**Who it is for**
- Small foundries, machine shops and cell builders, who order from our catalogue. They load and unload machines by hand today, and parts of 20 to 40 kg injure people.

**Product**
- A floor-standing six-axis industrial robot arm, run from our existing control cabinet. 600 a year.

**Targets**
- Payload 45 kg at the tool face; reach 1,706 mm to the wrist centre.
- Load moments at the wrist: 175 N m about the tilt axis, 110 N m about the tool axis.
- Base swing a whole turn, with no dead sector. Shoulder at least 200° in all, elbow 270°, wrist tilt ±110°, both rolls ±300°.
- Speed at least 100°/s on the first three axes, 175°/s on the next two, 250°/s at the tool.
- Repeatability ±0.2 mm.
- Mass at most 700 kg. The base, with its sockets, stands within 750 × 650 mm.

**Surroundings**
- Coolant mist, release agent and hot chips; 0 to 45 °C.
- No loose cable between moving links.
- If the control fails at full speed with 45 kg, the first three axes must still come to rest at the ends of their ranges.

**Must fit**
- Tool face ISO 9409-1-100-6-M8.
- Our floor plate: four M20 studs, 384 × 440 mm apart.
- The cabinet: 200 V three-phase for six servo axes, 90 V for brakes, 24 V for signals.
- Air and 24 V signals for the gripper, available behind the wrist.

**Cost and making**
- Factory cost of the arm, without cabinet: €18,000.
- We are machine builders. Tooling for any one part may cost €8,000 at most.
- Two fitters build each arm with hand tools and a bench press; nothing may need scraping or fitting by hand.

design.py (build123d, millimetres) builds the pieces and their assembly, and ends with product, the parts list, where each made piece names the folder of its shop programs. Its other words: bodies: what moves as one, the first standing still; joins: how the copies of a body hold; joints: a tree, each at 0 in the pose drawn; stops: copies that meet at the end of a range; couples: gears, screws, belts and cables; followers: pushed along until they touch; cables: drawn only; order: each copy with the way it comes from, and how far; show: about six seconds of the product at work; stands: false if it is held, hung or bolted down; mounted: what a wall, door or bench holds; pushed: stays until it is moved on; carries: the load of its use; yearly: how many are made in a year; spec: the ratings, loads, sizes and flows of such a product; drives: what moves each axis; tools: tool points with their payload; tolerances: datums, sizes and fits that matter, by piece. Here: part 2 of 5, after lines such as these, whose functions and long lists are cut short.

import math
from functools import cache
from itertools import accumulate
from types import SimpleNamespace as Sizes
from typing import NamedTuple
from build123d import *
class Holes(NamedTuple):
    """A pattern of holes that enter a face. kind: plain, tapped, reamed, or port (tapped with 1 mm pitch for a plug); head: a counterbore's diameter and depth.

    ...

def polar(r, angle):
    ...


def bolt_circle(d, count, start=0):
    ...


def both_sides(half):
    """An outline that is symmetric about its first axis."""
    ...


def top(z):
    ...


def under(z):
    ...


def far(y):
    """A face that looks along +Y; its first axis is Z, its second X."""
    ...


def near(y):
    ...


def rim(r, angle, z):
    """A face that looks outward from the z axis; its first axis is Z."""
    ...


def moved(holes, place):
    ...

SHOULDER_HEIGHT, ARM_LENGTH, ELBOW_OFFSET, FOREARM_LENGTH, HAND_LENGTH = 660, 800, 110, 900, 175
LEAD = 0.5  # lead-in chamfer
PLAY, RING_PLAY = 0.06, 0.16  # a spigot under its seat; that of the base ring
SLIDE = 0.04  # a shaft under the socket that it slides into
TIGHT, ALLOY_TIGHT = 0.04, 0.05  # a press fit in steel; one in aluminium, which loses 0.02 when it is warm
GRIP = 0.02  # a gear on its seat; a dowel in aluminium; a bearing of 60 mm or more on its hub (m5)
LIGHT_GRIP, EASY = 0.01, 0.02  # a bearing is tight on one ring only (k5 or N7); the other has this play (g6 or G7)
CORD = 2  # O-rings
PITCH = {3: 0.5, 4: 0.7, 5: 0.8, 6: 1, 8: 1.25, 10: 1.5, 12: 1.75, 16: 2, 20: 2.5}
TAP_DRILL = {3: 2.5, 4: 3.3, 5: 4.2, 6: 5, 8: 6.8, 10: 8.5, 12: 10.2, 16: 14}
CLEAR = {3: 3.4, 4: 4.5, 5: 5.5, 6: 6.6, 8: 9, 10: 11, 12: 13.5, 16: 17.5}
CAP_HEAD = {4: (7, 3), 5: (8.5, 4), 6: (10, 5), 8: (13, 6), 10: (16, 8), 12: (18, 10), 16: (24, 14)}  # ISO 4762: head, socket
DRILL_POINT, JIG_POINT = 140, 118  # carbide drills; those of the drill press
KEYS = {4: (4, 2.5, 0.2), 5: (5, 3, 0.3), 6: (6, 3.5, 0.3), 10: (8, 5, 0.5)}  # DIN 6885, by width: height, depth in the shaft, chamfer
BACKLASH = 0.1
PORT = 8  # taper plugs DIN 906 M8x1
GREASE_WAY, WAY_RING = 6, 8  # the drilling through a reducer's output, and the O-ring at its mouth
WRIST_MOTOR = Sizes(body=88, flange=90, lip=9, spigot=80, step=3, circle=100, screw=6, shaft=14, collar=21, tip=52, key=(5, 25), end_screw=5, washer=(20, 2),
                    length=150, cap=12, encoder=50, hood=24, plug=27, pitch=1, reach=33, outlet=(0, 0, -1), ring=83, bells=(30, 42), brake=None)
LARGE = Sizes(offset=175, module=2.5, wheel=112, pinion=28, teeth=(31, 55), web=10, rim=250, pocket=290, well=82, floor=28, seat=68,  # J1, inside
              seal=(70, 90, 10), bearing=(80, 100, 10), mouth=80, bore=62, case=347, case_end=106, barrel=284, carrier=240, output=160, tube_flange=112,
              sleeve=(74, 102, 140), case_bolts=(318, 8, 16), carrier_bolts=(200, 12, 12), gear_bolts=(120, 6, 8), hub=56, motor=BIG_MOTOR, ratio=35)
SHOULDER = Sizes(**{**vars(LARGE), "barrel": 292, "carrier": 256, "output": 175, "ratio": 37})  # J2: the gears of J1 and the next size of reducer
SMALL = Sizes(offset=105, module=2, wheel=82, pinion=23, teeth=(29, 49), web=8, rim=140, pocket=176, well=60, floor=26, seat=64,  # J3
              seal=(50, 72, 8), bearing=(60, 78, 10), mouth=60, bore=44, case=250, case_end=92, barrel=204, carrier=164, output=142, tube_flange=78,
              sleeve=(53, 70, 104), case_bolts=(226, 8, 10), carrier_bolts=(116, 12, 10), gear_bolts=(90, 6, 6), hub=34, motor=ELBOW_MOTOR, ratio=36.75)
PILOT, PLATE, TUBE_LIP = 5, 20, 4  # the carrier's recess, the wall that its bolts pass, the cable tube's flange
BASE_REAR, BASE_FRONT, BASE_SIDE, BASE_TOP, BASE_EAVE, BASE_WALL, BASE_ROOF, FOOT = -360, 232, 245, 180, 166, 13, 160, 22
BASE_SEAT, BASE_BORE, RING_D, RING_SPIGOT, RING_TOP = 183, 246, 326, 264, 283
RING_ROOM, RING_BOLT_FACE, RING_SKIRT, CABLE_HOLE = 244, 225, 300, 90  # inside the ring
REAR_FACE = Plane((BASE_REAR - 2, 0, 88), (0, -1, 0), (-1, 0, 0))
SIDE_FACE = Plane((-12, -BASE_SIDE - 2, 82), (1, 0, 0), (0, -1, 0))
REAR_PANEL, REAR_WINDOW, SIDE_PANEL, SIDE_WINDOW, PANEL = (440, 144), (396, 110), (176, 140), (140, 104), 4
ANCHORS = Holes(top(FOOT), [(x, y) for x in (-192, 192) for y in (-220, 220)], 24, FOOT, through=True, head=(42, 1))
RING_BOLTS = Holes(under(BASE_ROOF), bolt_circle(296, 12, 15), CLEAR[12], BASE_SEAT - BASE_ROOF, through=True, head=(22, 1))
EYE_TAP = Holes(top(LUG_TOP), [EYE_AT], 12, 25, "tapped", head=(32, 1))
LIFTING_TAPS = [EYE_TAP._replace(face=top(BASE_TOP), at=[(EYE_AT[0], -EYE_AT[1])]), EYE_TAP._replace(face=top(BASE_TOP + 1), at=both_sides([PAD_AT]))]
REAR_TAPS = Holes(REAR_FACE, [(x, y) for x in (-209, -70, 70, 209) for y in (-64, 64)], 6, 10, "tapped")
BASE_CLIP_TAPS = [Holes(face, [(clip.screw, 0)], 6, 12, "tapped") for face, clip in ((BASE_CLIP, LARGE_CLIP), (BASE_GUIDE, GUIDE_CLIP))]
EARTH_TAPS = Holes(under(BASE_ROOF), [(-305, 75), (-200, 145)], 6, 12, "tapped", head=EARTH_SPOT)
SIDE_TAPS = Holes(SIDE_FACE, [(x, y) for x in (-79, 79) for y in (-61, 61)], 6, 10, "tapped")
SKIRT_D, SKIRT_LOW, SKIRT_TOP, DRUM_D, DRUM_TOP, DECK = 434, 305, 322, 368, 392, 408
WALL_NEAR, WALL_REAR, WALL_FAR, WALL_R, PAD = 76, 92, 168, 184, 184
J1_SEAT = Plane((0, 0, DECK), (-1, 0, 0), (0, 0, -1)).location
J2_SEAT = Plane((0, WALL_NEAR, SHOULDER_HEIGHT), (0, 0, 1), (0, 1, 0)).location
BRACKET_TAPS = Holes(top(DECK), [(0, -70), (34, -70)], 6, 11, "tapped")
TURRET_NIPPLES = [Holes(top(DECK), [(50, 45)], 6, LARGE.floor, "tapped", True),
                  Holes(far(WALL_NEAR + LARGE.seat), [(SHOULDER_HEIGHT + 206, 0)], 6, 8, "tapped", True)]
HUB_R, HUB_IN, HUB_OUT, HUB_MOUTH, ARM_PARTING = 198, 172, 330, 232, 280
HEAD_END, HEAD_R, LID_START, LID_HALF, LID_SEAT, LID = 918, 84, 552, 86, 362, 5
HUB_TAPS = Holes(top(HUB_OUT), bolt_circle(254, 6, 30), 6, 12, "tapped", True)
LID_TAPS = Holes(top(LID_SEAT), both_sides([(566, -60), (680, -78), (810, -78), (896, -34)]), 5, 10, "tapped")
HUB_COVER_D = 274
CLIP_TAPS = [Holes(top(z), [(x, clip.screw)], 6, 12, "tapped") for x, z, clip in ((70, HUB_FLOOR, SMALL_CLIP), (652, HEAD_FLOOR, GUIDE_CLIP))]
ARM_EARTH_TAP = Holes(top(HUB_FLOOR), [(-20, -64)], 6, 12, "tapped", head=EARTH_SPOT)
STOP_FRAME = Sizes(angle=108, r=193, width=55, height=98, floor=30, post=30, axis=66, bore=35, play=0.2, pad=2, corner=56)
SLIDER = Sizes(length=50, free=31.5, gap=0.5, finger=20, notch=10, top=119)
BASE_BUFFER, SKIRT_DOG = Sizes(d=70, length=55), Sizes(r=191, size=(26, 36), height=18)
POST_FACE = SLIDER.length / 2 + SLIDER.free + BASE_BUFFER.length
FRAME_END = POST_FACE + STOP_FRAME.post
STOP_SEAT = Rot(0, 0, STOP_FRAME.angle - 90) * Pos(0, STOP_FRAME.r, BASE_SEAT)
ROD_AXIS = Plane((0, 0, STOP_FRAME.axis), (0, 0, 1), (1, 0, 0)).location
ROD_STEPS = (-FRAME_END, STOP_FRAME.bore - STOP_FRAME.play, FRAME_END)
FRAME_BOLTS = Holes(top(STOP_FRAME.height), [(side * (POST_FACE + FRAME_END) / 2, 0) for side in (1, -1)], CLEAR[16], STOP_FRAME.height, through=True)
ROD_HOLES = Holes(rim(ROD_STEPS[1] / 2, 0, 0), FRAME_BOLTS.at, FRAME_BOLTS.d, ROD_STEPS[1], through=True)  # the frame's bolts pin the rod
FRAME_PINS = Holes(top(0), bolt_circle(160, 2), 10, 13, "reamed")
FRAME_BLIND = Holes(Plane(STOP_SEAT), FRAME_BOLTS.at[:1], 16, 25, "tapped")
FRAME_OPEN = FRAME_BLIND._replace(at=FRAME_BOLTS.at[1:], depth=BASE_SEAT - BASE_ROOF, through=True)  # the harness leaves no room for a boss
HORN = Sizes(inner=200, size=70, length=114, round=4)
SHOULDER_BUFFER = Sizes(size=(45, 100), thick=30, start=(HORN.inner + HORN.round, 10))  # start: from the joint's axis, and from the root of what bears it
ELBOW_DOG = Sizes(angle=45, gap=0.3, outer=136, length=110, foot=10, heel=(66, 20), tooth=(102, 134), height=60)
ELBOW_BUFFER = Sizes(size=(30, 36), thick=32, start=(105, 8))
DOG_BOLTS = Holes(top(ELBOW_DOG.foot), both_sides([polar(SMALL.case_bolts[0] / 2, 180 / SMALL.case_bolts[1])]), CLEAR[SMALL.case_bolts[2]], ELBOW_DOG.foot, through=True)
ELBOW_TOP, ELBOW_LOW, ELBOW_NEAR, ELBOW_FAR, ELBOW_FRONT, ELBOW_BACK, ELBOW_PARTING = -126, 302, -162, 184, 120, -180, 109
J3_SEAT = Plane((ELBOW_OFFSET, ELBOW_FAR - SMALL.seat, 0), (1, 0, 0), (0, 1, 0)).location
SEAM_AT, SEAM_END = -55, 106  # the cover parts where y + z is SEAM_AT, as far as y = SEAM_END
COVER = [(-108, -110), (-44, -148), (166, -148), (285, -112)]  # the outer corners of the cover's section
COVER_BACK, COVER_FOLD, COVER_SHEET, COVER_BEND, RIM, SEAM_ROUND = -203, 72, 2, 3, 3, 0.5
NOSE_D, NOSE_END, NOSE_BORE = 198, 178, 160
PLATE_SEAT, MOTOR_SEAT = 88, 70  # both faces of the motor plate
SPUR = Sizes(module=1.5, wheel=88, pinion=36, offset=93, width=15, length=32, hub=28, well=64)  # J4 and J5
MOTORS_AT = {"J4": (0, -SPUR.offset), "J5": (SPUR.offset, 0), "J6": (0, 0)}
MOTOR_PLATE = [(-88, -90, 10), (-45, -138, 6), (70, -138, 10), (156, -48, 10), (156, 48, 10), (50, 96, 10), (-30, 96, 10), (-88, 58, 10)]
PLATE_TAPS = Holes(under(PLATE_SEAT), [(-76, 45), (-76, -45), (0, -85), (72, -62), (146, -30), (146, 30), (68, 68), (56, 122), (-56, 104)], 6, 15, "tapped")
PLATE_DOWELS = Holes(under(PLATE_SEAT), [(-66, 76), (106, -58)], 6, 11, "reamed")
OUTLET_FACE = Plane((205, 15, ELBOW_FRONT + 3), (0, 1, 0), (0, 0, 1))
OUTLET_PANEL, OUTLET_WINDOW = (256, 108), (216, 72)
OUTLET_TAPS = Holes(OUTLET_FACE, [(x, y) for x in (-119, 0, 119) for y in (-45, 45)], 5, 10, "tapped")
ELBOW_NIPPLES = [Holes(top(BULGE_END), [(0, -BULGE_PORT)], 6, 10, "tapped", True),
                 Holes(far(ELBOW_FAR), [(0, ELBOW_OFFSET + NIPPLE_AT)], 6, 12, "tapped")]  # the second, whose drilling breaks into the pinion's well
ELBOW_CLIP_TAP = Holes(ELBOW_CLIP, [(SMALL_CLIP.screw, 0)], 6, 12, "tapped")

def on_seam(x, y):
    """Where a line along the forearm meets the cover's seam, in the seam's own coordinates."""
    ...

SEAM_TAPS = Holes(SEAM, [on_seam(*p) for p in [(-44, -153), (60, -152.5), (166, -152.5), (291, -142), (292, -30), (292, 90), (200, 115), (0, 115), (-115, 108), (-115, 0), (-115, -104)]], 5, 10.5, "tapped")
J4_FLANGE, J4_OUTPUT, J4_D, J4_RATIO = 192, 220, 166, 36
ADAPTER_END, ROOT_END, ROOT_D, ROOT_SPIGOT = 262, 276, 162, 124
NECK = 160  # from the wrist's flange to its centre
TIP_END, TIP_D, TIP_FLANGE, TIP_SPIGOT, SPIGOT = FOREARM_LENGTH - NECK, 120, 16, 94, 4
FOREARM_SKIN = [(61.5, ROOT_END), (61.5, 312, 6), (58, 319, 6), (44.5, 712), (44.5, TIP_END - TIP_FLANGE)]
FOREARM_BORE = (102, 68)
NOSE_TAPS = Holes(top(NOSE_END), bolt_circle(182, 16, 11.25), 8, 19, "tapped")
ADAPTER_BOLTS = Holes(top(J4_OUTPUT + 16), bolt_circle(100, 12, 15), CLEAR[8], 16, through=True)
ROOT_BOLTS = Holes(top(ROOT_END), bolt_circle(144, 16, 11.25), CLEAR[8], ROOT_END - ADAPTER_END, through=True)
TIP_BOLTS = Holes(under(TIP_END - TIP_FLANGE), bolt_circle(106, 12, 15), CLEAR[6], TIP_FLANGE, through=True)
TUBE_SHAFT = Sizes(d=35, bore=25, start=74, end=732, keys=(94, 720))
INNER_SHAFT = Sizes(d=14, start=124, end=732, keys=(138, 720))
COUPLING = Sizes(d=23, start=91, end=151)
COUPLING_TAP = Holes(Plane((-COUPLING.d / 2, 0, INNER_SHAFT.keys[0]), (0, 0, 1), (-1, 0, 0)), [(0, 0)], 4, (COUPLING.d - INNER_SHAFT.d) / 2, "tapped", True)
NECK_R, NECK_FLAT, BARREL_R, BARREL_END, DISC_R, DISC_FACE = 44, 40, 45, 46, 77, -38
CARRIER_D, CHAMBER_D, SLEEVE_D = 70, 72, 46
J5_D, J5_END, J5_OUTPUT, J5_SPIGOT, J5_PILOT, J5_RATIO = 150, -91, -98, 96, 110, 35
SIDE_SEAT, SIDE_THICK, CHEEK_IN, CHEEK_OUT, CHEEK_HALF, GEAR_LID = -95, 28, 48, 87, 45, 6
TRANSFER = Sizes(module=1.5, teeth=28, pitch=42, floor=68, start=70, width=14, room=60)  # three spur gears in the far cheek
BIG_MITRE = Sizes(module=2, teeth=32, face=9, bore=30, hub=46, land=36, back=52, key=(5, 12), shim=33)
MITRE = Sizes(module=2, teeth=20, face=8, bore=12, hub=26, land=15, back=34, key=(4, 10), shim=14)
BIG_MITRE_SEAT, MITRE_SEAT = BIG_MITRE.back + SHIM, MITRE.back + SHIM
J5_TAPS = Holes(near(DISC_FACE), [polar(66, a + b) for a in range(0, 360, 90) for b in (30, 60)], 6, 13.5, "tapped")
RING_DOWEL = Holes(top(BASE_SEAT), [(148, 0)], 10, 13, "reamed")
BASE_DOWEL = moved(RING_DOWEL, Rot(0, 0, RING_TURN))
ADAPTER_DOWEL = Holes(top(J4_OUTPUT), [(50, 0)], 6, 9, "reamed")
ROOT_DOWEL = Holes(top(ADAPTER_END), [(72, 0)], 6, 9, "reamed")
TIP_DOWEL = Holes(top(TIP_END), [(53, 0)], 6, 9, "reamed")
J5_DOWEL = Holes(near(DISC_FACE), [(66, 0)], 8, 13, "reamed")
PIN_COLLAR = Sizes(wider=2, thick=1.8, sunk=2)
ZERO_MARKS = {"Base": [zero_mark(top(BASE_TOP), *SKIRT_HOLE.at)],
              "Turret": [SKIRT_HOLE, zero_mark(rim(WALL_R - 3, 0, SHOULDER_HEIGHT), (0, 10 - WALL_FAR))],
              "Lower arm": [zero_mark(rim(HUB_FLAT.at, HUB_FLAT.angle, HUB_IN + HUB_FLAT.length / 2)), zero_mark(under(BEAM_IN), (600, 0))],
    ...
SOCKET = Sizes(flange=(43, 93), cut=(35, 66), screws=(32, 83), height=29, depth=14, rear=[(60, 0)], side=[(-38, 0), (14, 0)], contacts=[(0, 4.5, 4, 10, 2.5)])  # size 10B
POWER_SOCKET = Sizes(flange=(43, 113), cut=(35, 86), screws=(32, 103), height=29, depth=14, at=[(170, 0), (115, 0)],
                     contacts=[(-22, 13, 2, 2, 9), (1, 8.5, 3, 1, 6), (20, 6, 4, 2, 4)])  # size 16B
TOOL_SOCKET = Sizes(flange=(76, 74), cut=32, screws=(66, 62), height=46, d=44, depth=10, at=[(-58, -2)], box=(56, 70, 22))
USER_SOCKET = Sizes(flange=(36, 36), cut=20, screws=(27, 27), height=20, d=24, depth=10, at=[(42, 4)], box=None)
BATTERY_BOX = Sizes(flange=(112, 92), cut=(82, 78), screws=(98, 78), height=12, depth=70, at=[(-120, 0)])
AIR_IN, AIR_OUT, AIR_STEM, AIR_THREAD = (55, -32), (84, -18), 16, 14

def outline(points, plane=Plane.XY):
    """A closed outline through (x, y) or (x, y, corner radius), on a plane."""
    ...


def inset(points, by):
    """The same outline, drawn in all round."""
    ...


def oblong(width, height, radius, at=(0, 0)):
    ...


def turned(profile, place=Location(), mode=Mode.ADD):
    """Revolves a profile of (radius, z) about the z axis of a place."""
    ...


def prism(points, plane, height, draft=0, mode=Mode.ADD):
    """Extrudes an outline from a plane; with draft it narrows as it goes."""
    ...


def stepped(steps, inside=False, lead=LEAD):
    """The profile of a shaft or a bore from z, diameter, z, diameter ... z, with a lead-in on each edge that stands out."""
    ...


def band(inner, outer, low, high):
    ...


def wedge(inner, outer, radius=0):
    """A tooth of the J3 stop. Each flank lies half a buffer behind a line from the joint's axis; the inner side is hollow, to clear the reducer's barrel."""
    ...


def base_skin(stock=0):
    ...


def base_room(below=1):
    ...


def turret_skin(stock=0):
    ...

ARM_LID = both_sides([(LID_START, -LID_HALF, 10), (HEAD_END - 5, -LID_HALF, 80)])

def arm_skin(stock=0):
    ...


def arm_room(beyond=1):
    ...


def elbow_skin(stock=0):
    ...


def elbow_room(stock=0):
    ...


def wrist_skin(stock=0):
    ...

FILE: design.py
# ================================================================ features
def drill(*patterns):
    """Cuts patterns of holes. Threads are drawn at their major diameter; blind holes end in the drill's point."""
    for holes in patterns:
        r, low, (head, sunk) = holes.d / 2, -holes.depth, holes.head
        mouth = [(0, 3), (head / 2, 3), (head / 2, -sunk), (r, -sunk)] if head else [(0, 0.5), (r, 0.5)]
        if holes.sink:
            mouth = [(0, 0.5), (holes.sink / 2 + 0.5, 0.5), (r, r - holes.sink / 2)]
        if holes.through:
            end = [(r, low - 0.5), (0, low - 0.5)]
        elif holes.kind == "plain" or holes.jig:
            end = [(r, low), (0, low - r / math.tan(math.radians(JIG_POINT / 2)))]
        else:
            core, past = (TAP_DRILL[holes.d] / 2, 2 * PITCH[holes.d]) if holes.kind == "tapped" else (r - 0.5, 2) if holes.kind == "port" else (r - 0.1, 1)
            end = [(r, low), (core, low), (core, low - past), (0, low - past - core / math.tan(math.radians(DRILL_POINT / 2)))]
        cutter = Solid.revolve(outline(mouth + end, Plane.XZ), 360, Axis.Z)
        add([holes.face.location * Pos(*at) * cutter for at in holes.at], mode=Mode.SUBTRACT)


def bore(steps, place=Location()):
    """Cuts a stepped bore, with its lead-ins."""
    turned([(0, steps[0]), *stepped(steps, True), (0, steps[-1])], place, Mode.SUBTRACT)


def recess(d, depth, face):
    """Cuts a round seat into a face, with a lead-in."""
    turned([(0, -depth), (d / 2, -depth), (d / 2, -LEAD), (d / 2 + LEAD, 0), (0, 0)], face.location, Mode.SUBTRACT)


def lathe(outside, inside=None):
    """A turned body from the steps of its outside and of its bore."""
    turned(stepped(outside) + (stepped(inside, True) if inside else [(0, outside[0]), (0, outside[-1])])[::-1])


def tapped(holes, d, depth):
    """The tapped holes behind a pattern of clearance holes."""
    return Holes(holes.face.offset(-holes.depth), holes.at, d, depth, "tapped")


def clearance(holes, thickness, head=(0, 0)):
    """The clearance holes in what is screwed onto a pattern of tapped holes."""
    return Holes(holes.face.offset(thickness), holes.at, CLEAR[holes.d], thickness, through=True, head=head)


def facing(holes):
    """The same holes in the piece that lies against this face."""
    return holes._replace(face=Plane(holes.face.origin, holes.face.x_dir, -holes.face.z_dir), at=[(x, -y) for x, y in holes.at])


def collared(holes):
    """The holes that keep diamond pins: the collar lies in a counterbore, where the mating piece shuts it in."""
    return holes._replace(head=(holes.d + PIN_COLLAR.wider + 1, PIN_COLLAR.sunk))


def undersize(holes):
    """Dowel holes as they are reamed in the piece that keeps the dowels."""
    return holes._replace(d=holes.d - GRIP)


def key_seat(d, width, length, z):
    with BuildSketch(Plane((d / 2 - KEYS[width][1], 0, z), (0, 0, 1), (1, 0, 0))) as seat:
        SlotOverall(length, width)
    extrude(seat.sketch, d, mode=Mode.SUBTRACT)


def keyway_top(d, width):
    return d / 2 - KEYS[width][1] + KEYS[width][0] + 0.3


def keyway(d, width, low, high, play=0):
    half = (width + play) / 2
    prism([(0, -half), (keyway_top(d, width), -half), (keyway_top(d, width), half), (0, half)], top(low), high - low, mode=Mode.SUBTRACT)


def half_tooth(module, teeth, r):
    """Half the angle that an involute tooth of 20 degrees takes up at a radius."""
    pitch, pressure = module * teeth / 2, math.radians(20)
    roll = math.acos(min(pitch * math.cos(pressure) / r, 1))
    return math.degrees((math.pi * module / 2 - BACKLASH) / (2 * pitch) + math.tan(pressure) - pressure - math.tan(roll) + roll)


def tip_d(module, teeth):
    return module * (teeth + 2)


def cut_teeth(module, teeth, low, high):
    """Cuts the gaps of a spur gear; a tooth is left on +x."""
    root, tip = module * (teeth / 2 - 1.25), module * (teeth / 2 + 1.1)
    foot = max(root, module * teeth / 2 * math.cos(math.radians(20)))
    radii = (foot, (2 * foot + tip) / 3, tip)
    left = [polar(r, half_tooth(module, teeth, r)) for r in radii]
    right = [polar(r, 360 / teeth - half_tooth(module, teeth, r)) for r in radii]
    floor = [polar(root, a) for a in (360 / teeth - half_tooth(module, teeth, foot), half_tooth(module, teeth, foot))] if foot > root else []
    with BuildSketch(top(low)) as gap:
        with BuildLine():
            ThreePointArc(*left)
            Line(left[-1], right[-1])
            ThreePointArc(*right)
            Polyline(right[0], *floor, left[0])
        make_face()
    extrude([Rot(0, 0, 360 * k / teeth) * gap.sketch.face() for k in range(teeth)], high - low, dir=(0, 0, 1), mode=Mode.SUBTRACT)


# ================================================================ what J1, J2 and J3 have in common
def motor_taps(m, at):
    return Holes(under(0), [(at[0] + x, y - at[1]) for x, y in bolt_circle(m.circle, 4, 45)], m.screw, m.screw + 7, "tapped")


def case_taps(j):
    circle, count, d = j.case_bolts
    return Holes(top(j.seat), bolt_circle(circle, count, 180 / count), d, 1.5 * d + 6, "tapped")


def carrier_bolts(j):
    circle, count, d = j.carrier_bolts
    return Holes(top(j.output + PLATE + 1), bolt_circle(circle, count, 180 / count), CLEAR[d], PLATE + 1, through=True, head=(CAP_HEAD[d][0] + 2, 1))


def carrier_dowel(j):
    return Holes(top(j.output), [(j.carrier_bolts[0] / 2, 0)], 10, 13, "reamed")


def grease_outlet(j):
    """Grease goes in at the gears and leaves here, when it has passed through the reducer."""
    return Holes(top(j.output + PLATE + 1), [(0, j.carrier_bolts[0] / 2)], PORT, PLATE + 1, "port", True)


def side_outlet(face, at, outside, z):
    """A grease outlet that turns a corner: a drilling from the reducer's seat, a cross drilling from the outside, and its plug's thread."""
    mouth = rim(outside / 2, 90, z)
    return [Holes(face, [at], GREASE_WAY, abs(face.origin.Z - z) + 3.5), Holes(mouth, [(0, 0)], GREASE_WAY - 0.5, outside / 2 - abs(at[1]) - 0.5), Holes(mouth, [(0, 0)], PORT, 10, "port")]


def gear_bolts(j):
    circle, count, d = j.gear_bolts
    return Holes(under(j.teeth[1] - j.web), bolt_circle(circle, count), CLEAR[d], j.web, through=True)


def bearing_start(j):
    return j.floor - j.bearing[2]


def seal_start(j):
    return bearing_start(j) - j.seal[2] - 1


def well_floor(j):
    return j.teeth[1] + 5


def gear_room(j, place):
    """Cuts the seats of seal, bearing, reducer and motor, and the room for both gears."""
    turned(band(0, j.mouth, -1, j.floor), place, Mode.SUBTRACT)
    for d, floor, mouth in ((j.pocket, j.floor, j.seat), (j.bearing[1] + EASY, bearing_start(j), j.floor), (j.seal[1], seal_start(j), bearing_start(j))):
        recess(d, mouth - floor, Plane(place * Pos(0, 0, mouth)))
    turned(band(0, j.well, 0, well_floor(j)), place * Pos(j.offset, 0, 0), Mode.SUBTRACT)
    recess(j.motor.spigot, j.motor.step + 1, Plane(place * Pos(j.offset, 0, 0) * under(0).location))
    drill(moved(motor_taps(j.motor, (j.offset, 0)), place))


def centre_gear_steps(j):
    low, high = j.teeth
    return ((bearing_start(j), j.bearing[0] + GRIP, j.floor, j.bearing[0] + 6, low, tip_d(j.module, j.wheel), high),
            (bearing_start(j), j.sleeve[0], high - 3, j.sleeve[0] + 14, high))


def centre_gear(j):
    with BuildPart() as gear:
        lathe(*centre_gear_steps(j))
        turned(band(j.bearing[0] + 12, j.rim, j.teeth[0], j.teeth[1] - j.web), mode=Mode.SUBTRACT)
        drill(gear_bolts(j))
        cut_teeth(j.module, j.wheel, *j.teeth)
    return gear.part


def pinion_steps(j):
    m, end = j.motor, j.teeth[1] + 1
    return (m.collar, j.hub, j.teeth[0] - 1, tip_d(j.module, j.pinion), end), (m.collar, m.shaft, m.tip + 1, m.washer[0] + 2, end)


def pinion(j):
    with BuildPart() as gear:
        lathe(*pinion_steps(j))
        keyway(j.motor.shaft, j.motor.key[0], j.motor.collar, j.motor.tip + 1)
        cut_teeth(j.module, j.pinion, j.teeth[0] - 1, j.teeth[1] + 1)
    return gear.part


def cable_tube_steps(j):
    return (3, j.seal[0], j.output - TUBE_LIP, j.tube_flange - PLAY, j.output), (3, j.bore, j.output)


def cable_tube(j):
    with BuildPart() as tube:
        lathe(*cable_tube_steps(j))
    return tube.part


def make_main_centre_gear():
    return centre_gear(LARGE)


def make_elbow_centre_gear():
    return centre_gear(SMALL)


def make_main_pinion():
    return pinion(LARGE)


def make_elbow_pinion():
    return pinion(SMALL)


def make_main_cable_tube():
    return cable_tube(LARGE)


def make_shoulder_cable_tube():
    return cable_tube(SHOULDER)


def make_elbow_cable_tube():
    return cable_tube(SMALL)


# ================================================================ base
FRAME_PIN_HOLES = [moved(holes, STOP_SEAT) for holes in (FRAME_PINS._replace(at=FRAME_PINS.at[:1]), collared(FRAME_PINS._replace(at=FRAME_PINS.at[1:])))]


def make_base():
    with BuildPart() as base:
        add(base_skin())
        add(base_room(), mode=Mode.SUBTRACT)
        turned(band(0, BASE_BORE, BASE_ROOF, BASE_SEAT), mode=Mode.SUBTRACT)
        recess(RING_SPIGOT, PILOT + 1, top(BASE_SEAT))
        for face, window in ((REAR_FACE, REAR_WINDOW), (SIDE_FACE, SIDE_WINDOW)):
            prism(oblong(*window, 12), face, -30, mode=Mode.SUBTRACT)
        drill(ANCHORS, RING_BOLTS, BASE_DOWEL, EYE_TAP, *LIFTING_TAPS, FRAME_BLIND, FRAME_OPEN, *FRAME_PIN_HOLES, REAR_TAPS, SIDE_TAPS, *BASE_CLIP_TAPS, EARTH_TAPS, *ZERO_MARKS["Base"])
    return base.part


RING_FACE = DECK - LARGE.output
RING_TAPS = tapped(RING_BOLTS, 12, 26)
RING_OUTLET = side_outlet(top(RING_FACE), *grease_outlet(LARGE).at, RING_D, RING_FACE - PLATE / 2)


def ring_section(stock=0):
    """An upturned cup under the J1 reducer, with a skirt round its barrel. The hollow underneath stays as cast."""
    low, face, outer = BASE_SEAT - PILOT, RING_FACE - PLATE, RING_D / 2
    hollow = [(RING_BOLT_FACE / 2, face - 3), (RING_ROOM / 2 - 2, face - 3, 6), (RING_ROOM / 2, low)]
    if stock:
        return [(CABLE_HOLE / 2 - stock, face - 3), *hollow, (RING_ROOM / 2 + 0.1, low - stock), (outer + stock + 2, low - stock), (outer + stock, RING_TOP + stock), (RING_SKIRT / 2 - stock, RING_TOP + stock),
                (RING_SKIRT / 2 - stock - 1, RING_FACE + PILOT + stock, 4), (CABLE_HOLE / 2 - stock - 1, RING_FACE + PILOT + stock)]
    return [(CABLE_HOLE / 2, face), (RING_BOLT_FACE / 2, face, 1.2), *hollow, *stepped(RING_OUTSIDE), *stepped(RING_INSIDE, True)[:1:-1]]


RING_OUTSIDE = (BASE_SEAT - PILOT, RING_SPIGOT - RING_PLAY, BASE_SEAT, RING_D, RING_TOP)
RING_INSIDE = (RING_FACE - PLATE, CABLE_HOLE, RING_FACE, LARGE.carrier, RING_FACE + PILOT, RING_SKIRT, RING_TOP)


def make_base_ring():
    with BuildPart() as ring:
        turned(ring_section())
        drill(RING_TAPS, facing(RING_DOWEL), moved(carrier_bolts(LARGE), J1_SEAT), moved(collared(facing(carrier_dowel(LARGE))), J1_SEAT), *RING_OUTLET)
    return ring.part


def socket_taps(socket, places):
    return Holes(top(PANEL), [(x + u, y + v) for x, y in places for u, v, _ in oblong(*socket.screws, 0)], 4, PANEL, "tapped", True)


PANELS = {"rear": Sizes(size=REAR_PANEL, screws=REAR_TAPS, sockets=[(POWER_SOCKET, POWER_SOCKET.at), (SOCKET, SOCKET.rear), (BATTERY_BOX, BATTERY_BOX.at)], air=[]),
          "side": Sizes(size=SIDE_PANEL, screws=SIDE_TAPS, sockets=[(SOCKET, SOCKET.side)], air=[AIR_IN]),
          "outlet": Sizes(size=OUTLET_PANEL, screws=OUTLET_TAPS, sockets=[(TOOL_SOCKET, TOOL_SOCKET.at), (USER_SOCKET, USER_SOCKET.at)], air=[AIR_OUT])}


def panel_taps(p):
    return [socket_taps(*s) for s in p.sockets]


def panel_blank(p):
    with BuildSketch() as blank:
        RectangleRounded(*p.size, 6)
        with Locations(*p.screws.at):
            Circle(CLEAR[p.screws.d] / 2, mode=Mode.SUBTRACT)
        for at in p.air:
            with Locations(at):
                Circle(AIR_THREAD / 2 + 0.25, mode=Mode.SUBTRACT)
        for socket, places in p.sockets:
            with Locations(*places):
                if isinstance(socket.cut, tuple):
                    RectangleRounded(*socket.cut, 2, mode=Mode.SUBTRACT)
                else:
                    Circle(socket.cut / 2, mode=Mode.SUBTRACT)
    return blank.sketch


def panel(p):
    with BuildPart() as plate:
        extrude(panel_blank(p), PANEL)
        drill(*panel_taps(p))
    return plate.part


def make_rear_panel():
    return panel(PANELS["rear"])


def make_side_panel():
    return panel(PANELS["side"])


def make_outlet_panel():
    return panel(PANELS["outlet"])


# ================================================================ turret
J1_BLIND = case_taps(LARGE)._replace(at=[p for p in case_taps(LARGE).at if p[0] > 100 or p[1] > 100])
J1_OPEN = case_taps(LARGE)._replace(at=[p for p in case_taps(LARGE).at if p not in J1_BLIND.at], depth=DRUM_TOP - DECK + LARGE.seat, through=True)
CASE_ROOM = LARGE.case + 4


def turret_pocket(out=1):  # lightens the upright from the arm's side
    with BuildPart() as pocket:
        prism(both_sides([(DRUM_TOP + 8, -150, 12), (545, -150, 10), (468, -60, 60)]), far(WALL_REAR + 20), WALL_FAR - WALL_REAR - 20 + out)
        prism(oblong(HORN.size + 6, 2 * WALL_FAR, 0, (0, WALL_FAR)), top(DRUM_TOP), SHOULDER_HEIGHT - DRUM_TOP, mode=Mode.SUBTRACT)  # leaves a rib behind the horn
    return pocket.part


def make_turret():
    with BuildPart() as turret:
        add(turret_skin())
        add(turret_pocket(), mode=Mode.SUBTRACT)
        for seat in (J1_SEAT, J2_SEAT):
            turned(band(0, CASE_ROOM, LARGE.seat, LARGE.seat + 50), seat, Mode.SUBTRACT)
            gear_room(LARGE, seat)
        drill(moved(J1_BLIND, J1_SEAT), moved(J1_OPEN, J1_SEAT), moved(case_taps(LARGE), J2_SEAT), BRACKET_TAPS, *TURRET_NIPPLES, *ZERO_MARKS["Turret"])
    return turret.part


BRACKET = Sizes(left=-14, right=48, tip=12, front=-99, back=-58, height=108, shoulder=24, sheet=4, bend=4, clip=(-5, 92))


def make_cable_bracket():
    b = BRACKET
    with BuildPart() as bracket:
        prism([(b.back, 0), (b.front, 0, b.bend + b.sheet), (b.front, b.height), (b.front + b.sheet, b.height), (b.front + b.sheet, b.sheet, b.bend), (b.back, b.sheet)],
              Plane.YZ.offset(b.left), b.right - b.left)
        prism([(b.right, b.shoulder), (b.right, b.height), (b.left + b.tip, b.height)], Plane.XZ, -b.front, mode=Mode.SUBTRACT)
        drill(clearance(BRACKET_TAPS._replace(face=top(0)), b.sheet), Holes(far(b.front + b.sheet), [b.clip[::-1]], CLEAR[6], b.sheet, through=True))
    return bracket.part


# ================================================================ lower arm
ARM_J2 = Pos(0, 0, WALL_NEAR)
ARM_J3 = Pos(ARM_LENGTH, 0, ELBOW_FAR - SMALL.seat)
HUB_POCKET = [(0, HUB_IN - 1), (180, HUB_IN - 1), (178, WALL_NEAR + SHOULDER.output - PILOT, 5), (0, WALL_NEAR + SHOULDER.output - PILOT)]
HEAD_HOLE = 60


def make_lower_arm():
    with BuildPart() as arm:
        add(arm_skin())
        add(arm_room(), mode=Mode.SUBTRACT)
        turned(HUB_POCKET, mode=Mode.SUBTRACT)
        for j, place, hole in ((SHOULDER, ARM_J2, CABLE_HOLE), (SMALL, ARM_J3, HEAD_HOLE)):
            recess(j.carrier, PILOT, Plane(place * under(j.output - PILOT).location))
            turned(band(0, hole, j.output, j.output + PLATE + 2), place, Mode.SUBTRACT)
            drill(moved(carrier_bolts(j), place), moved(collared(facing(carrier_dowel(j)))._replace(jig=True), place), moved(grease_outlet(j), place))
        drill(HUB_TAPS, LID_TAPS, *CLIP_TAPS, ARM_EARTH_TAP, *ZERO_MARKS["Lower arm"])
    return arm.part


def make_hub_cover():
    with BuildPart() as cover:
        with BuildSketch():
            Circle(HUB_COVER_D / 2)
            with Locations(*HUB_TAPS.at):
                Circle(CLEAR[HUB_TAPS.d] / 2, mode=Mode.SUBTRACT)
        extrude(amount=LID)
    return cover.part


def make_head_cover():
    with BuildPart() as cover:
        with BuildSketch():
            add(outline(ARM_LID))
            with Locations(*LID_TAPS.at):
                Circle(CLEAR[LID_TAPS.d] / 2, mode=Mode.SUBTRACT)
        extrude(amount=LID)
    return cover.part


# ================================================================ stops
def make_stop_frame():
    f = STOP_FRAME
    with BuildPart() as frame:
        prism(oblong(2 * FRAME_END, f.width, 0), top(0), f.height)
        prism(oblong(2 * POST_FACE, f.width, 0), top(f.floor), f.height, mode=Mode.SUBTRACT)
        bore((-FRAME_END, f.bore, FRAME_END), ROD_AXIS)
        drill(FRAME_BOLTS, facing(FRAME_PINS))
    return frame.part


def make_stop_rod():
    with BuildPart() as rod:
        lathe(ROD_STEPS)
        drill(ROD_HOLES)
    return rod.part


def make_stop_slider():
    """The frame's floor keeps it upright; the notch beside its finger lets the reducer's bolts pass."""
    f, s = STOP_FRAME, SLIDER
    with BuildPart() as slider:
        prism(oblong(s.length, f.width, 0), top(f.height), f.floor + s.gap - f.height)
        prism(oblong(s.finger, f.width - s.notch, 0, (0, s.notch / 2)), top(f.height), s.top - f.height)
        bore((-s.length / 2, f.bore, s.length / 2), ROD_AXIS)
    return slider.part


def make_base_buffer():
    with BuildPart() as buffer:
        turned(band(STOP_FRAME.bore, BASE_BUFFER.d, 0, BASE_BUFFER.length))
    return buffer.part


def block_buffer(b):
    with BuildPart() as buffer:
        prism(oblong(*b.size, 0), top(0), b.thick)
    return buffer.part


def make_shoulder_buffer():
    return block_buffer(SHOULDER_BUFFER)


def make_elbow_buffer():
    return block_buffer(ELBOW_BUFFER)


def make_elbow_stop_dog():
    d = ELBOW_DOG
    with BuildPart() as dog:
        for length, height in ((d.length, d.foot), d.heel):
            prism(oblong(d.outer, length, 0, (d.outer, 0)), top(0), height)
        turned(band(SMALL.barrel + 2 * d.gap, 2 * d.outer, 0, d.height), Rot(0, 0, 180), Mode.INTERSECT)
        prism(wedge(*d.tooth), top(0), d.height)
        drill(DOG_BOLTS)
    return dog.part


# ================================================================ elbow
NOSE_SEAT, GEAR_CHAMBER, WELL_END = 148, 142, 132
MARK_SLOT = Sizes(at=(112, -75), length=44, width=10, depth=3)
PLATE_PIN_HOLES = PLATE_DOWELS._replace(at=PLATE_DOWELS.at[:1]), collared(PLATE_DOWELS._replace(at=PLATE_DOWELS.at[1:]))  # the dowel's and the diamond pin's

def make_elbow_housing():
    with BuildPart() as housing:
        add(elbow_skin())
        add(elbow_room(), mode=Mode.SUBTRACT)
        gear_room(SMALL, J3_SEAT)
        turned(band(0, GEAR_CHAMBER, PLATE_SEAT, NOSE_END), mode=Mode.SUBTRACT)
        recess(NOSE_BORE, NOSE_END - NOSE_SEAT, top(NOSE_END))
        for name in ("J4", "J5"):
            turned(band(0, SPUR.well, PLATE_SEAT, WELL_END), Pos(*MOTORS_AT[name]), Mode.SUBTRACT)
        prism(oblong(*OUTLET_WINDOW, 12), OUTLET_FACE, -20, mode=Mode.SUBTRACT)
        with BuildSketch(top(ELBOW_FRONT)):
            with Locations(MARK_SLOT.at):
                SlotOverall(MARK_SLOT.length, MARK_SLOT.width)
        extrude(amount=-MARK_SLOT.depth, mode=Mode.SUBTRACT)
        drill(moved(case_taps(SMALL), J3_SEAT), NOSE_TAPS, PLATE_TAPS, *PLATE_PIN_HOLES, OUTLET_TAPS, SEAM_TAPS, ELBOW_CLIP_TAP, *ELBOW_NIPPLES, *ZERO_MARKS["Elbow housing"])
    return housing.part


PLATE_THICK, PLATE_HOLE = PLATE_SEAT - MOTOR_SEAT, 60
TUBE_BEARING, WHEEL_SEAL = (50, 65, 7), (45, PLATE_HOLE, 7)
SUPPORT_START = PLATE_SEAT - TUBE_BEARING[2]
WHEEL_JOURNAL = TUBE_BEARING[0] + 0.016  # m5
RETAINER_TAPS = Holes(top(PLATE_SEAT), bolt_circle(72, 3, 45), 4, 9.5, "tapped")  # their screws' heads clamp the bearing's outer ring
PLATE_HOLES = [clearance(PLATE_TAPS, PLATE_THICK), PLATE_DOWELS._replace(face=under(MOTOR_SEAT), depth=PLATE_THICK, through=True),
               motor_taps(WRIST_MOTOR, (0, 0))._replace(face=under(MOTOR_SEAT), at=[p for at in MOTORS_AT.values() for p in motor_taps(WRIST_MOTOR, at).at])]


CORD_GROOVE, GROOVE_DEPTH, CORD_LAND = 3, 0.8 * CORD, 5


def plate_seal_line(wider=0):
    """What the motor plate's O-ring encloses: the gear chamber and both pinions' wells."""
    with BuildSketch() as room:
        Circle(GEAR_CHAMBER / 2 + CORD_LAND + wider)
        with Locations(MOTORS_AT["J4"], MOTORS_AT["J5"]):
            Circle(SPUR.well / 2 + CORD_LAND + wider)
        fillet([v for v in room.vertices() if Vector(v).length < SPUR.offset], 10 - wider)
    return room.face()


def make_motor_plate():
    groove = plate_seal_line(CORD_GROOVE / 2) - plate_seal_line(-CORD_GROOVE / 2)
    with BuildPart() as plate:
        prism(MOTOR_PLATE, top(MOTOR_SEAT), PLATE_THICK)
        for at in MOTORS_AT.values():
            turned(band(0, PLATE_HOLE, MOTOR_SEAT, PLATE_SEAT), Pos(*at), Mode.SUBTRACT)
            recess(WRIST_MOTOR.spigot, WRIST_MOTOR.step + 1, Plane(Pos(*at) * under(MOTOR_SEAT).location))
        recess(*TUBE_BEARING[1:], top(PLATE_SEAT))
        recess(*WHEEL_SEAL[1:], under(TUBE_SHAFT.start))
        extrude(Pos(0, 0, PLATE_SEAT) * groove, GROOVE_DEPTH, dir=(0, 0, -1), mode=Mode.SUBTRACT)
        drill(*PLATE_HOLES, RETAINER_TAPS)
    return plate.part


RIM_TOP = SEAM_AT - RIM * math.sqrt(2)  # y + z on the rim's outer face
BACK_IN = COVER_BACK + COVER_SHEET
FOLD_IN = COVER_FOLD - COVER_BACK - COVER_SHEET * math.sqrt(2)  # y - z on the inside of the back's flap
SHELL_END = (RIM_TOP + FOLD_IN) / 2


def shell_facets():
    """The flat stretches of the cover's shell, from top to bottom: start and end on its inside, and the bend that follows."""
    corners = inset([(COVER[0][0], SHELL_END + COVER_SHEET), *COVER, (COVER[-1][0], SHELL_END + COVER_SHEET)], COVER_SHEET)
    points = [Vector(p) for p in corners]
    ways = [(b - a).normalized() for a, b in zip(points, points[1:])]
    bends = [0, *[u.get_angle(v) for u, v in zip(ways, ways[1:])], 0]
    back = [COVER_BEND * math.tan(math.radians(a / 2)) for a in bends]
    return [(points[k] + way * back[k], points[k + 1] - way * back[k + 1], bends[k + 1]) for k, way in enumerate(ways)]


def facet_outline(start, end):
    """A facet of the shell, as (length along it, z)."""
    length, fold = (end - start).length, SHELL_END - FOLD_IN - BACK_IN
    front = [(length, RIM_TOP - end.Y), (0, RIM_TOP - start.Y)]
    if start.Y > 0:
        return [(fold, BACK_IN, COVER_BEND), (length, BACK_IN), *front]
    if end.Y > 0:
        return [(0, BACK_IN), (length - fold, BACK_IN, COVER_BEND), *front]
    return [(0, BACK_IN), (length, BACK_IN), *front]


def make_cover_shell():
    facets = shell_facets()
    with BuildPart() as shell:
        for k, (start, end, bend) in enumerate(facets):
            way = (end - start).normalized()
            out = Vector(way.Y, -way.X)
            prism(facet_outline(start, end), Plane(start, way, out), COVER_SHEET)
            if bend:
                centre, front = end - out * COVER_BEND, RIM_TOP - max(end.Y, facets[k + 1][0].Y)
                revolve(outline(band(2 * COVER_BEND, 2 * (COVER_BEND + COVER_SHEET), BACK_IN, front), Plane(centre, out, -way)), Axis(centre, (0, 0, 1)), bend)
    return shell.part


def make_cover_back():
    lean, width = COVER_SHEET / math.sqrt(2), COVER[-1][0] - COVER[0][0]
    section = [(-200, COVER_BACK), (COVER_FOLD, COVER_BACK, COVER_BEND + COVER_SHEET), (SHELL_END + lean, RIM_TOP - SHELL_END - lean),
               (SHELL_END, RIM_TOP - SHELL_END), (FOLD_IN + BACK_IN, BACK_IN, COVER_BEND), (-200, BACK_IN)]
    with BuildPart() as back:
        prism(section, Plane.YZ.offset(COVER[0][0]), width)
        prism([(COVER[0][0], 200), *[(*p, COVER_BEND + COVER_SHEET) for p in COVER], (COVER[-1][0], 200)], top(COVER_BACK), 100, mode=Mode.INTERSECT)
        outside = back.faces().filter_by(lambda face: face.normal_at().Z < -0.5)
        fillet([edge for edge in outside.edges() if edge.length < width - 1], SEAM_ROUND)  # the corner weld, rounded as it is ground flush
    return back.part


RIM_OUTSIDE = [(-124, -117), (-50, -160), (300, -155), (298, 122), (-121, 122)]
RIM_INSIDE = [(-105, -106), (-43, -143), (165, -143), (282, -107), (282, SEAM_END), (-105, SEAM_END)]


def make_cover_rim():
    with BuildPart() as rim:
        with BuildSketch():
            add(outline([(*on_seam(*p), 8) for p in RIM_OUTSIDE]))
            add(outline([(*on_seam(*p), 3) for p in RIM_INSIDE]), mode=Mode.SUBTRACT)
            with Locations(*SEAM_TAPS.at):
                Circle(CLEAR[SEAM_TAPS.d] / 2, mode=Mode.SUBTRACT)
        extrude(amount=RIM)
    return rim.part


SPUR_START = MOTOR_SEAT + WRIST_MOTOR.collar
SPUR_END = SPUR_START + SPUR.length
J4_SLEEVE, SHAFT_KEY, SLEEVE_KEY = (40, 50), (5, 16), (5, 12)
WRIST_PINION = (0, SPUR.hub, SPUR.length - SPUR.width, tip_d(SPUR.module, SPUR.pinion), SPUR.length), (0, WRIST_MOTOR.shaft, SPUR.length)
ROLL_WHEEL = (SPUR_END - SPUR.width, tip_d(SPUR.module, SPUR.wheel), SPUR_END), (SPUR_END - SPUR.width, J4_SLEEVE[1] - GRIP, SPUR_END)
BEND_WHEEL = ((TUBE_SHAFT.start, WHEEL_SEAL[0], SUPPORT_START, WHEEL_JOURNAL, PLATE_SEAT, TUBE_BEARING[0] + 4, SPUR_START, tip_d(SPUR.module, SPUR.wheel), SPUR_START + SPUR.width),
              (TUBE_SHAFT.start, TUBE_SHAFT.d - TIGHT, SPUR_START + SPUR.width))


def make_wrist_pinion():
    with BuildPart() as gear:
        lathe(*WRIST_PINION)
        keyway(WRIST_MOTOR.shaft, WRIST_MOTOR.key[0], 0, SPUR.length)
        cut_teeth(SPUR.module, SPUR.pinion, SPUR.length - SPUR.width, SPUR.length)
    return gear.part


def make_roll_wheel():
    with BuildPart() as gear:
        lathe(*ROLL_WHEEL)
        keyway(J4_SLEEVE[1], SLEEVE_KEY[0], SPUR_END - SPUR.width, SPUR_END)
        cut_teeth(SPUR.module, SPUR.wheel, SPUR_END - SPUR.width, SPUR_END)
    return gear.part


def make_bend_wheel():  # its key is bedded in sealant
    with BuildPart() as gear:
        lathe(*BEND_WHEEL)
        keyway(TUBE_SHAFT.d, SHAFT_KEY[0], TUBE_SHAFT.start, SPUR_START + SPUR.width)
        cut_teeth(SPUR.module, SPUR.wheel, SPUR_START, SPUR_START + SPUR.width)
    return gear.part


COUPLING_STEPS = (COUPLING.start, COUPLING.d, COUPLING.end), (COUPLING.start, INNER_SHAFT.d - GRIP, COUPLING.end)


def make_coupling():
    with BuildPart() as sleeve:
        lathe(*COUPLING_STEPS)
        keyway(INNER_SHAFT.d, SHAFT_KEY[0], COUPLING.start, COUPLING.end)
        drill(COUPLING_TAP)
    return sleeve.part


# ================================================================ forearm
TUBE_SEAL, J4_PILOT = (35, 52, 7), 70
ADAPTER_FLOOR = ADAPTER_BOLTS.face.origin.Z
ROOT_TAPS = tapped(ROOT_BOLTS, 8, 19)
ADAPTER_OUTLET = side_outlet(under(J4_OUTPUT), (0, -ADAPTER_DOWEL.at[0][0]), J4_D, (J4_OUTPUT + ADAPTER_FLOOR) / 2)
ADAPTER = ((J4_OUTPUT, J4_D, 246, ROOT_D, ADAPTER_END),
           (J4_OUTPUT, J4_PILOT, J4_OUTPUT + SPIGOT, 42, ADAPTER_FLOOR - TUBE_SEAL[2] - 1, TUBE_SEAL[1], ADAPTER_FLOOR, ROOT_SPIGOT, ADAPTER_END))


def make_forearm_adapter():
    with BuildPart() as adapter:
        lathe(*ADAPTER)
        drill(ADAPTER_BOLTS, collared(facing(ADAPTER_DOWEL)), ROOT_TAPS, collared(ROOT_DOWEL), *ADAPTER_OUTLET, *ZERO_MARKS["Forearm adapter"])
    return adapter.part


ROOT_STEPS = (ADAPTER_END - SPIGOT, ROOT_SPIGOT - PLAY, ADAPTER_END, ROOT_D, ROOT_END)
TIP_STEPS = (TIP_END - TIP_FLANGE, TIP_D, TIP_END, TIP_SPIGOT - PLAY, TIP_END + SPIGOT)
FOREARM_ROOM = [(FOREARM_BORE[0] / 2, ROOT_STEPS[0]), (FOREARM_BORE[0] / 2, 312), (FOREARM_BORE[1] / 2 + 4, 700), (FOREARM_BORE[1] / 2, TIP_STEPS[0]), (FOREARM_BORE[1] / 2, TIP_STEPS[-1])]


def make_forearm():
    with BuildPart() as forearm:
        turned([*stepped(ROOT_STEPS), *FOREARM_SKIN, *stepped(TIP_STEPS), *FOREARM_ROOM[::-1]])
        drill(ROOT_BOLTS, TIP_BOLTS, facing(ROOT_DOWEL), collared(TIP_DOWEL))
    return forearm.part


def make_tube_shaft():
    with BuildPart() as shaft:
        turned([(TUBE_SHAFT.bore / 2, TUBE_SHAFT.start), *stepped((TUBE_SHAFT.start, TUBE_SHAFT.d, TUBE_SHAFT.end)), (TUBE_SHAFT.bore / 2, TUBE_SHAFT.end)])
        for z in TUBE_SHAFT.keys:
            key_seat(TUBE_SHAFT.d, *SHAFT_KEY, z)
    return shaft.part


def make_inner_shaft():
    with BuildPart() as shaft:
        lathe((INNER_SHAFT.start, INNER_SHAFT.d, INNER_SHAFT.end))
        for z in INNER_SHAFT.keys:
            key_seat(INNER_SHAFT.d, *SHAFT_KEY, z)
    return shaft.part


# ================================================================ wrist
IN_WRIST = Pos(0, 0, -FOREARM_LENGTH)
CARRIER_LIP, CARRIER_SEAT, CHAMBER_END = SPIGOT + 1 - NECK, 14 - NECK, 30
QUILL_END, STUB_END, SOCKET_FLOOR = -202, -190, -166  # the tube shaft and its key are in their socket before the inner shaft meets its own
QUILL_BEARING, STUB_BEARING, CROSS_BEARING, IDLER_BEARING = (30, 42, 7), (12, 21, 5), (12, 28, 8), (8, 22, 7)
QUILL_SEAL, STUB_SEAL, CHEEK_SEAL = TUBE_SEAL, (15, 26, 7), (50, 65, 7)
QUILL_RINGS, STUB_RINGS = (CARRIER_LIP + QUILL_SEAL[2] + 2, -BIG_MITRE_SEAT - QUILL_BEARING[2]), (STUB_SEAL[2] + 1 - NECK, -MITRE_SEAT - STUB_BEARING[2])  # where the bearings start
QUILL_SEAT, STUB_SEAT, CROSS_SEAT = [b[1] + EASY for b in (QUILL_BEARING, STUB_BEARING, CROSS_BEARING)]
IDLER_SEAT, CHEEK_SEAT = IDLER_BEARING[1] - LIGHT_GRIP, TUBE_BEARING[1] - 0.03  # the second is P7, in aluminium
CHEEK_MOUTH = CHEEK_IN + 2
CHEEK_RING = CHEEK_MOUTH + CHEEK_SEAL[2] + 1  # the support bearing lies behind the seal; its inner ring floats along the sleeve
CHEEK_DEPTH = CHEEK_RING + TUBE_BEARING[2] - CHEEK_MOUTH
COLLAR_END, TRUNNION_FLANGE = CHEEK_MOUTH - 1, 68  # the sleeve that carries the support bearing is screwed to the barrel by a flange
TRUNNION_SCREWS = Holes(top(COLLAR_END), bolt_circle(59, 6, 30), CLEAR[3], COLLAR_END - BARREL_END, through=True, sink=6.9)
TRUNNION_TAPS = moved(tapped(TRUNNION_SCREWS, 3, 8), far(0).location)
QUILL_JOURNAL, JOURNAL = BIG_MITRE.bore + LIGHT_GRIP, MITRE.bore + LIGHT_GRIP
CARRIER_BOLTS = Holes(under(CARRIER_LIP), bolt_circle(83, 4, 45), CLEAR[4], CARRIER_SEAT - CARRIER_LIP, through=True, head=(8, 4.5))
CARRIER_TAPS, CARRIER_GROOVE = tapped(CARRIER_BOLTS, 4, 11), CARRIER_D + 2 * CORD_GROOVE
NECK_SEATS = [(under(-NECK), TIP_SPIGOT, CARRIER_SEAT + NECK), (under(CARRIER_SEAT), CARRIER_GROOVE, GROOVE_DEPTH),
              (under(CARRIER_SEAT + GROOVE_DEPTH), CARRIER_D, -CARRIER_SEAT - BIG_MITRE.back)]
NECK_HOLES = [moved(tapped(TIP_BOLTS, 6, 16), IN_WRIST), moved(facing(TIP_DOWEL), IN_WRIST)]


def wrist_room(out=1):  # the mitre gears' chamber
    with BuildPart() as room:
        turned([(0, DISC_FACE - out), (CHAMBER_D / 2, DISC_FACE - out), (CHAMBER_D / 2 - 0.5, CHAMBER_END, 4), (0, CHAMBER_END)], Rot(-90, 0, 0))
        turned([(0, -BIG_MITRE.back), (CARRIER_D / 2 + 0.5, -BIG_MITRE.back), (CARRIER_D / 2 + 0.5, -22, 3), (0, -22)])
    return room.part


def make_wrist_housing():
    with BuildPart() as housing:
        add(wrist_skin())
        add(wrist_room(), mode=Mode.SUBTRACT)
        for face, d, depth in NECK_SEATS:
            recess(d, depth, face)
        recess(J5_SPIGOT, SPIGOT, near(DISC_FACE))
        recess(SLEEVE_D, BARREL_END - CHAMBER_END + 1, far(BARREL_END))
        drill(*NECK_HOLES, CARRIER_TAPS, TRUNNION_TAPS, J5_TAPS, collared(J5_DOWEL), *ZERO_MARKS["Wrist housing"])
    return housing.part


CARRIER = ((CARRIER_LIP, TIP_SPIGOT - 0.2, CARRIER_SEAT, CARRIER_D - SLIDE, -BIG_MITRE_SEAT),
           (CARRIER_LIP, QUILL_SEAL[1], CARRIER_LIP + QUILL_SEAL[2], QUILL_SEAT, QUILL_RINGS[0] + QUILL_BEARING[2], 39, QUILL_RINGS[1], QUILL_SEAT, -BIG_MITRE_SEAT))
QUILL = ((QUILL_END, 46, CARRIER_LIP - 2, QUILL_SEAL[0], QUILL_RINGS[0] - 1, 33, QUILL_RINGS[0], QUILL_JOURNAL, -MITRE_SEAT),
         (QUILL_END, TUBE_SHAFT.d + SLIDE, SOCKET_FLOOR, STUB_SEAL[1], STUB_SEAL[2] - NECK, STUB_SEAT, STUB_RINGS[0] + STUB_BEARING[2], 18, STUB_RINGS[1], STUB_SEAT, -MITRE_SEAT))
MITRE_NOSE = 17
STUB = (STUB_END, COUPLING.d, -NECK - 2, STUB_SEAL[0], STUB_RINGS[0], JOURNAL, -MITRE_NOSE)
SLEEVE_END = CHEEK_MOUTH + CHEEK_DEPTH + 1
CROSS_RINGS = MITRE_SEAT, SLEEVE_END - CROSS_BEARING[2]
SLEEVE = ((CHAMBER_END + 1, SLEEVE_D + ALLOY_TIGHT, BARREL_END, 54, COLLAR_END, TUBE_BEARING[0] - EASY, SLEEVE_END),
          (CHAMBER_END + 1, CROSS_SEAT, CROSS_RINGS[0] + CROSS_BEARING[2], 24, CROSS_RINGS[1], CROSS_SEAT, SLEEVE_END))
TRUNNION = ((*SLEEVE[0][:3], TRUNNION_FLANGE, *SLEEVE[0][4:]), SLEEVE[1])
PULLER_TAPS = Holes(top(SLEEVE_END), bolt_circle(39, 2), 4, 8, "tapped")
CROSS_SHAFT = (MITRE_NOSE, JOURNAL, SLEEVE_END, 16, TRANSFER.start, JOURNAL, TRANSFER.start + TRANSFER.width)
TRANSFER_RIM, TRANSFER_BORE = (0, tip_d(TRANSFER.module, TRANSFER.teeth), TRANSFER.width), (0, MITRE.bore - GRIP, TRANSFER.width)
DRIVE_SLOT = Sizes(width=SHAFT_KEY[0] + SLIDE, end=-170, mouth=9, flare=3.5, notch=6.5, run_out=6)  # in both sockets
# Between the inner rings of each pair of bearings, as the stop for the mitre gear: precision tube EN 10305-1, ground to the span between the outer rings
QUILL_SPACER = Sizes(d=32, wall=0.8, start=QUILL_RINGS[0] + QUILL_BEARING[2], end=QUILL_RINGS[1])
STUB_SPACER = Sizes(d=14, wall=0.8, start=STUB_RINGS[0] + STUB_BEARING[2], end=STUB_RINGS[1])
CROSS_SPACER = Sizes(d=16, wall=1.8, start=CROSS_RINGS[0] + CROSS_BEARING[2], end=CROSS_RINGS[1])
CIRCLIP = Sizes(groove=7.6, slot=0.9, thick=0.8, back=1.5, lug=3.2, gap=1.8, hole=1.2)  # DIN 471, 8 x 0.8
IDLER_RIB = Sizes(d=19, start=6, end=8)  # between the outer rings of the idler's bearings, from the gear's face
IDLER_BORE = (0, IDLER_SEAT, IDLER_RIB.start, IDLER_RIB.d, IDLER_RIB.end, IDLER_SEAT, TRANSFER.width)
IDLER_RINGS = TRANSFER.start + IDLER_RIB.start - IDLER_BEARING[2], TRANSFER.start + IDLER_RIB.end
CIRCLIP_AT = IDLER_RINGS[1] + IDLER_BEARING[2]
IDLER_HOLE = Holes(far(TRANSFER.floor), [(TRANSFER.pitch, 0)], 12, 15, "reamed", head=(17, 2))
IDLER_PIN = (TRANSFER.floor - IDLER_HOLE.depth + 0.5, IDLER_HOLE.d + 0.03, TRANSFER.floor - IDLER_HOLE.head[1], 16, IDLER_RINGS[0] - 1, 12, IDLER_RINGS[0], IDLER_BEARING[0] - EASY, CIRCLIP_AT + 2)


def key_place(gear):
    return gear.back - gear.key[1] / 2 - 0.5


def keyway_run_out(across, shaft):
    """The cross hole in a socket's wall that its keyway ends in."""
    return Holes(rim(across / 2, 0, DRIVE_SLOT.end), [(0, 0)], DRIVE_SLOT.run_out, (across - shaft.d) / 2 + 1, through=True)


def drive_slot(across, shaft, mouth):
    """The keyway of a socket: a flared notch catches the key of a long shaft, and the wall behind it shuts the key in."""
    s, floor = DRIVE_SLOT, rim(shaft.d / 2 - 2, 0, mouth)
    with BuildSketch(floor) as notch:
        SlotOverall(2 * s.notch, s.width)
    extrude(notch.sketch, 20, mode=Mode.SUBTRACT)
    prism(both_sides([(0, -s.mouth / 2), (s.flare, -s.width / 2)]), floor, 20, mode=Mode.SUBTRACT)
    drill(keyway_run_out(across, shaft))
    keyway(shaft.d, SHAFT_KEY[0], mouth, s.end, SLIDE)


def make_bearing_carrier():
    with BuildPart() as carrier:
        lathe(*CARRIER)
        drill(CARRIER_BOLTS)
    return carrier.part


def make_bend_quill():
    with BuildPart() as quill:
        lathe(*QUILL)
        key_seat(BIG_MITRE.bore, *BIG_MITRE.key, -key_place(BIG_MITRE))
        drive_slot(QUILL[0][1], TUBE_SHAFT, QUILL_END)
    return quill.part


def make_stub_shaft():
    with BuildPart() as shaft:
        lathe(STUB)
        recess(INNER_SHAFT.d + SLIDE, SOCKET_FLOOR - STUB_END, under(STUB_END))
        key_seat(MITRE.bore, *MITRE.key, -key_place(MITRE))
        drive_slot(COUPLING.d, INNER_SHAFT, STUB_END)
    return shaft.part


def make_bearing_sleeve():
    with BuildPart() as sleeve:
        lathe(*SLEEVE)
        drill(PULLER_TAPS)
    return sleeve.part


def make_trunnion_sleeve():
    with BuildPart() as sleeve:
        lathe(*TRUNNION)
        drill(PULLER_TAPS, TRUNNION_SCREWS)
    return sleeve.part


CROSS_KEYS = key_place(MITRE), TRANSFER.start + TRANSFER.width / 2
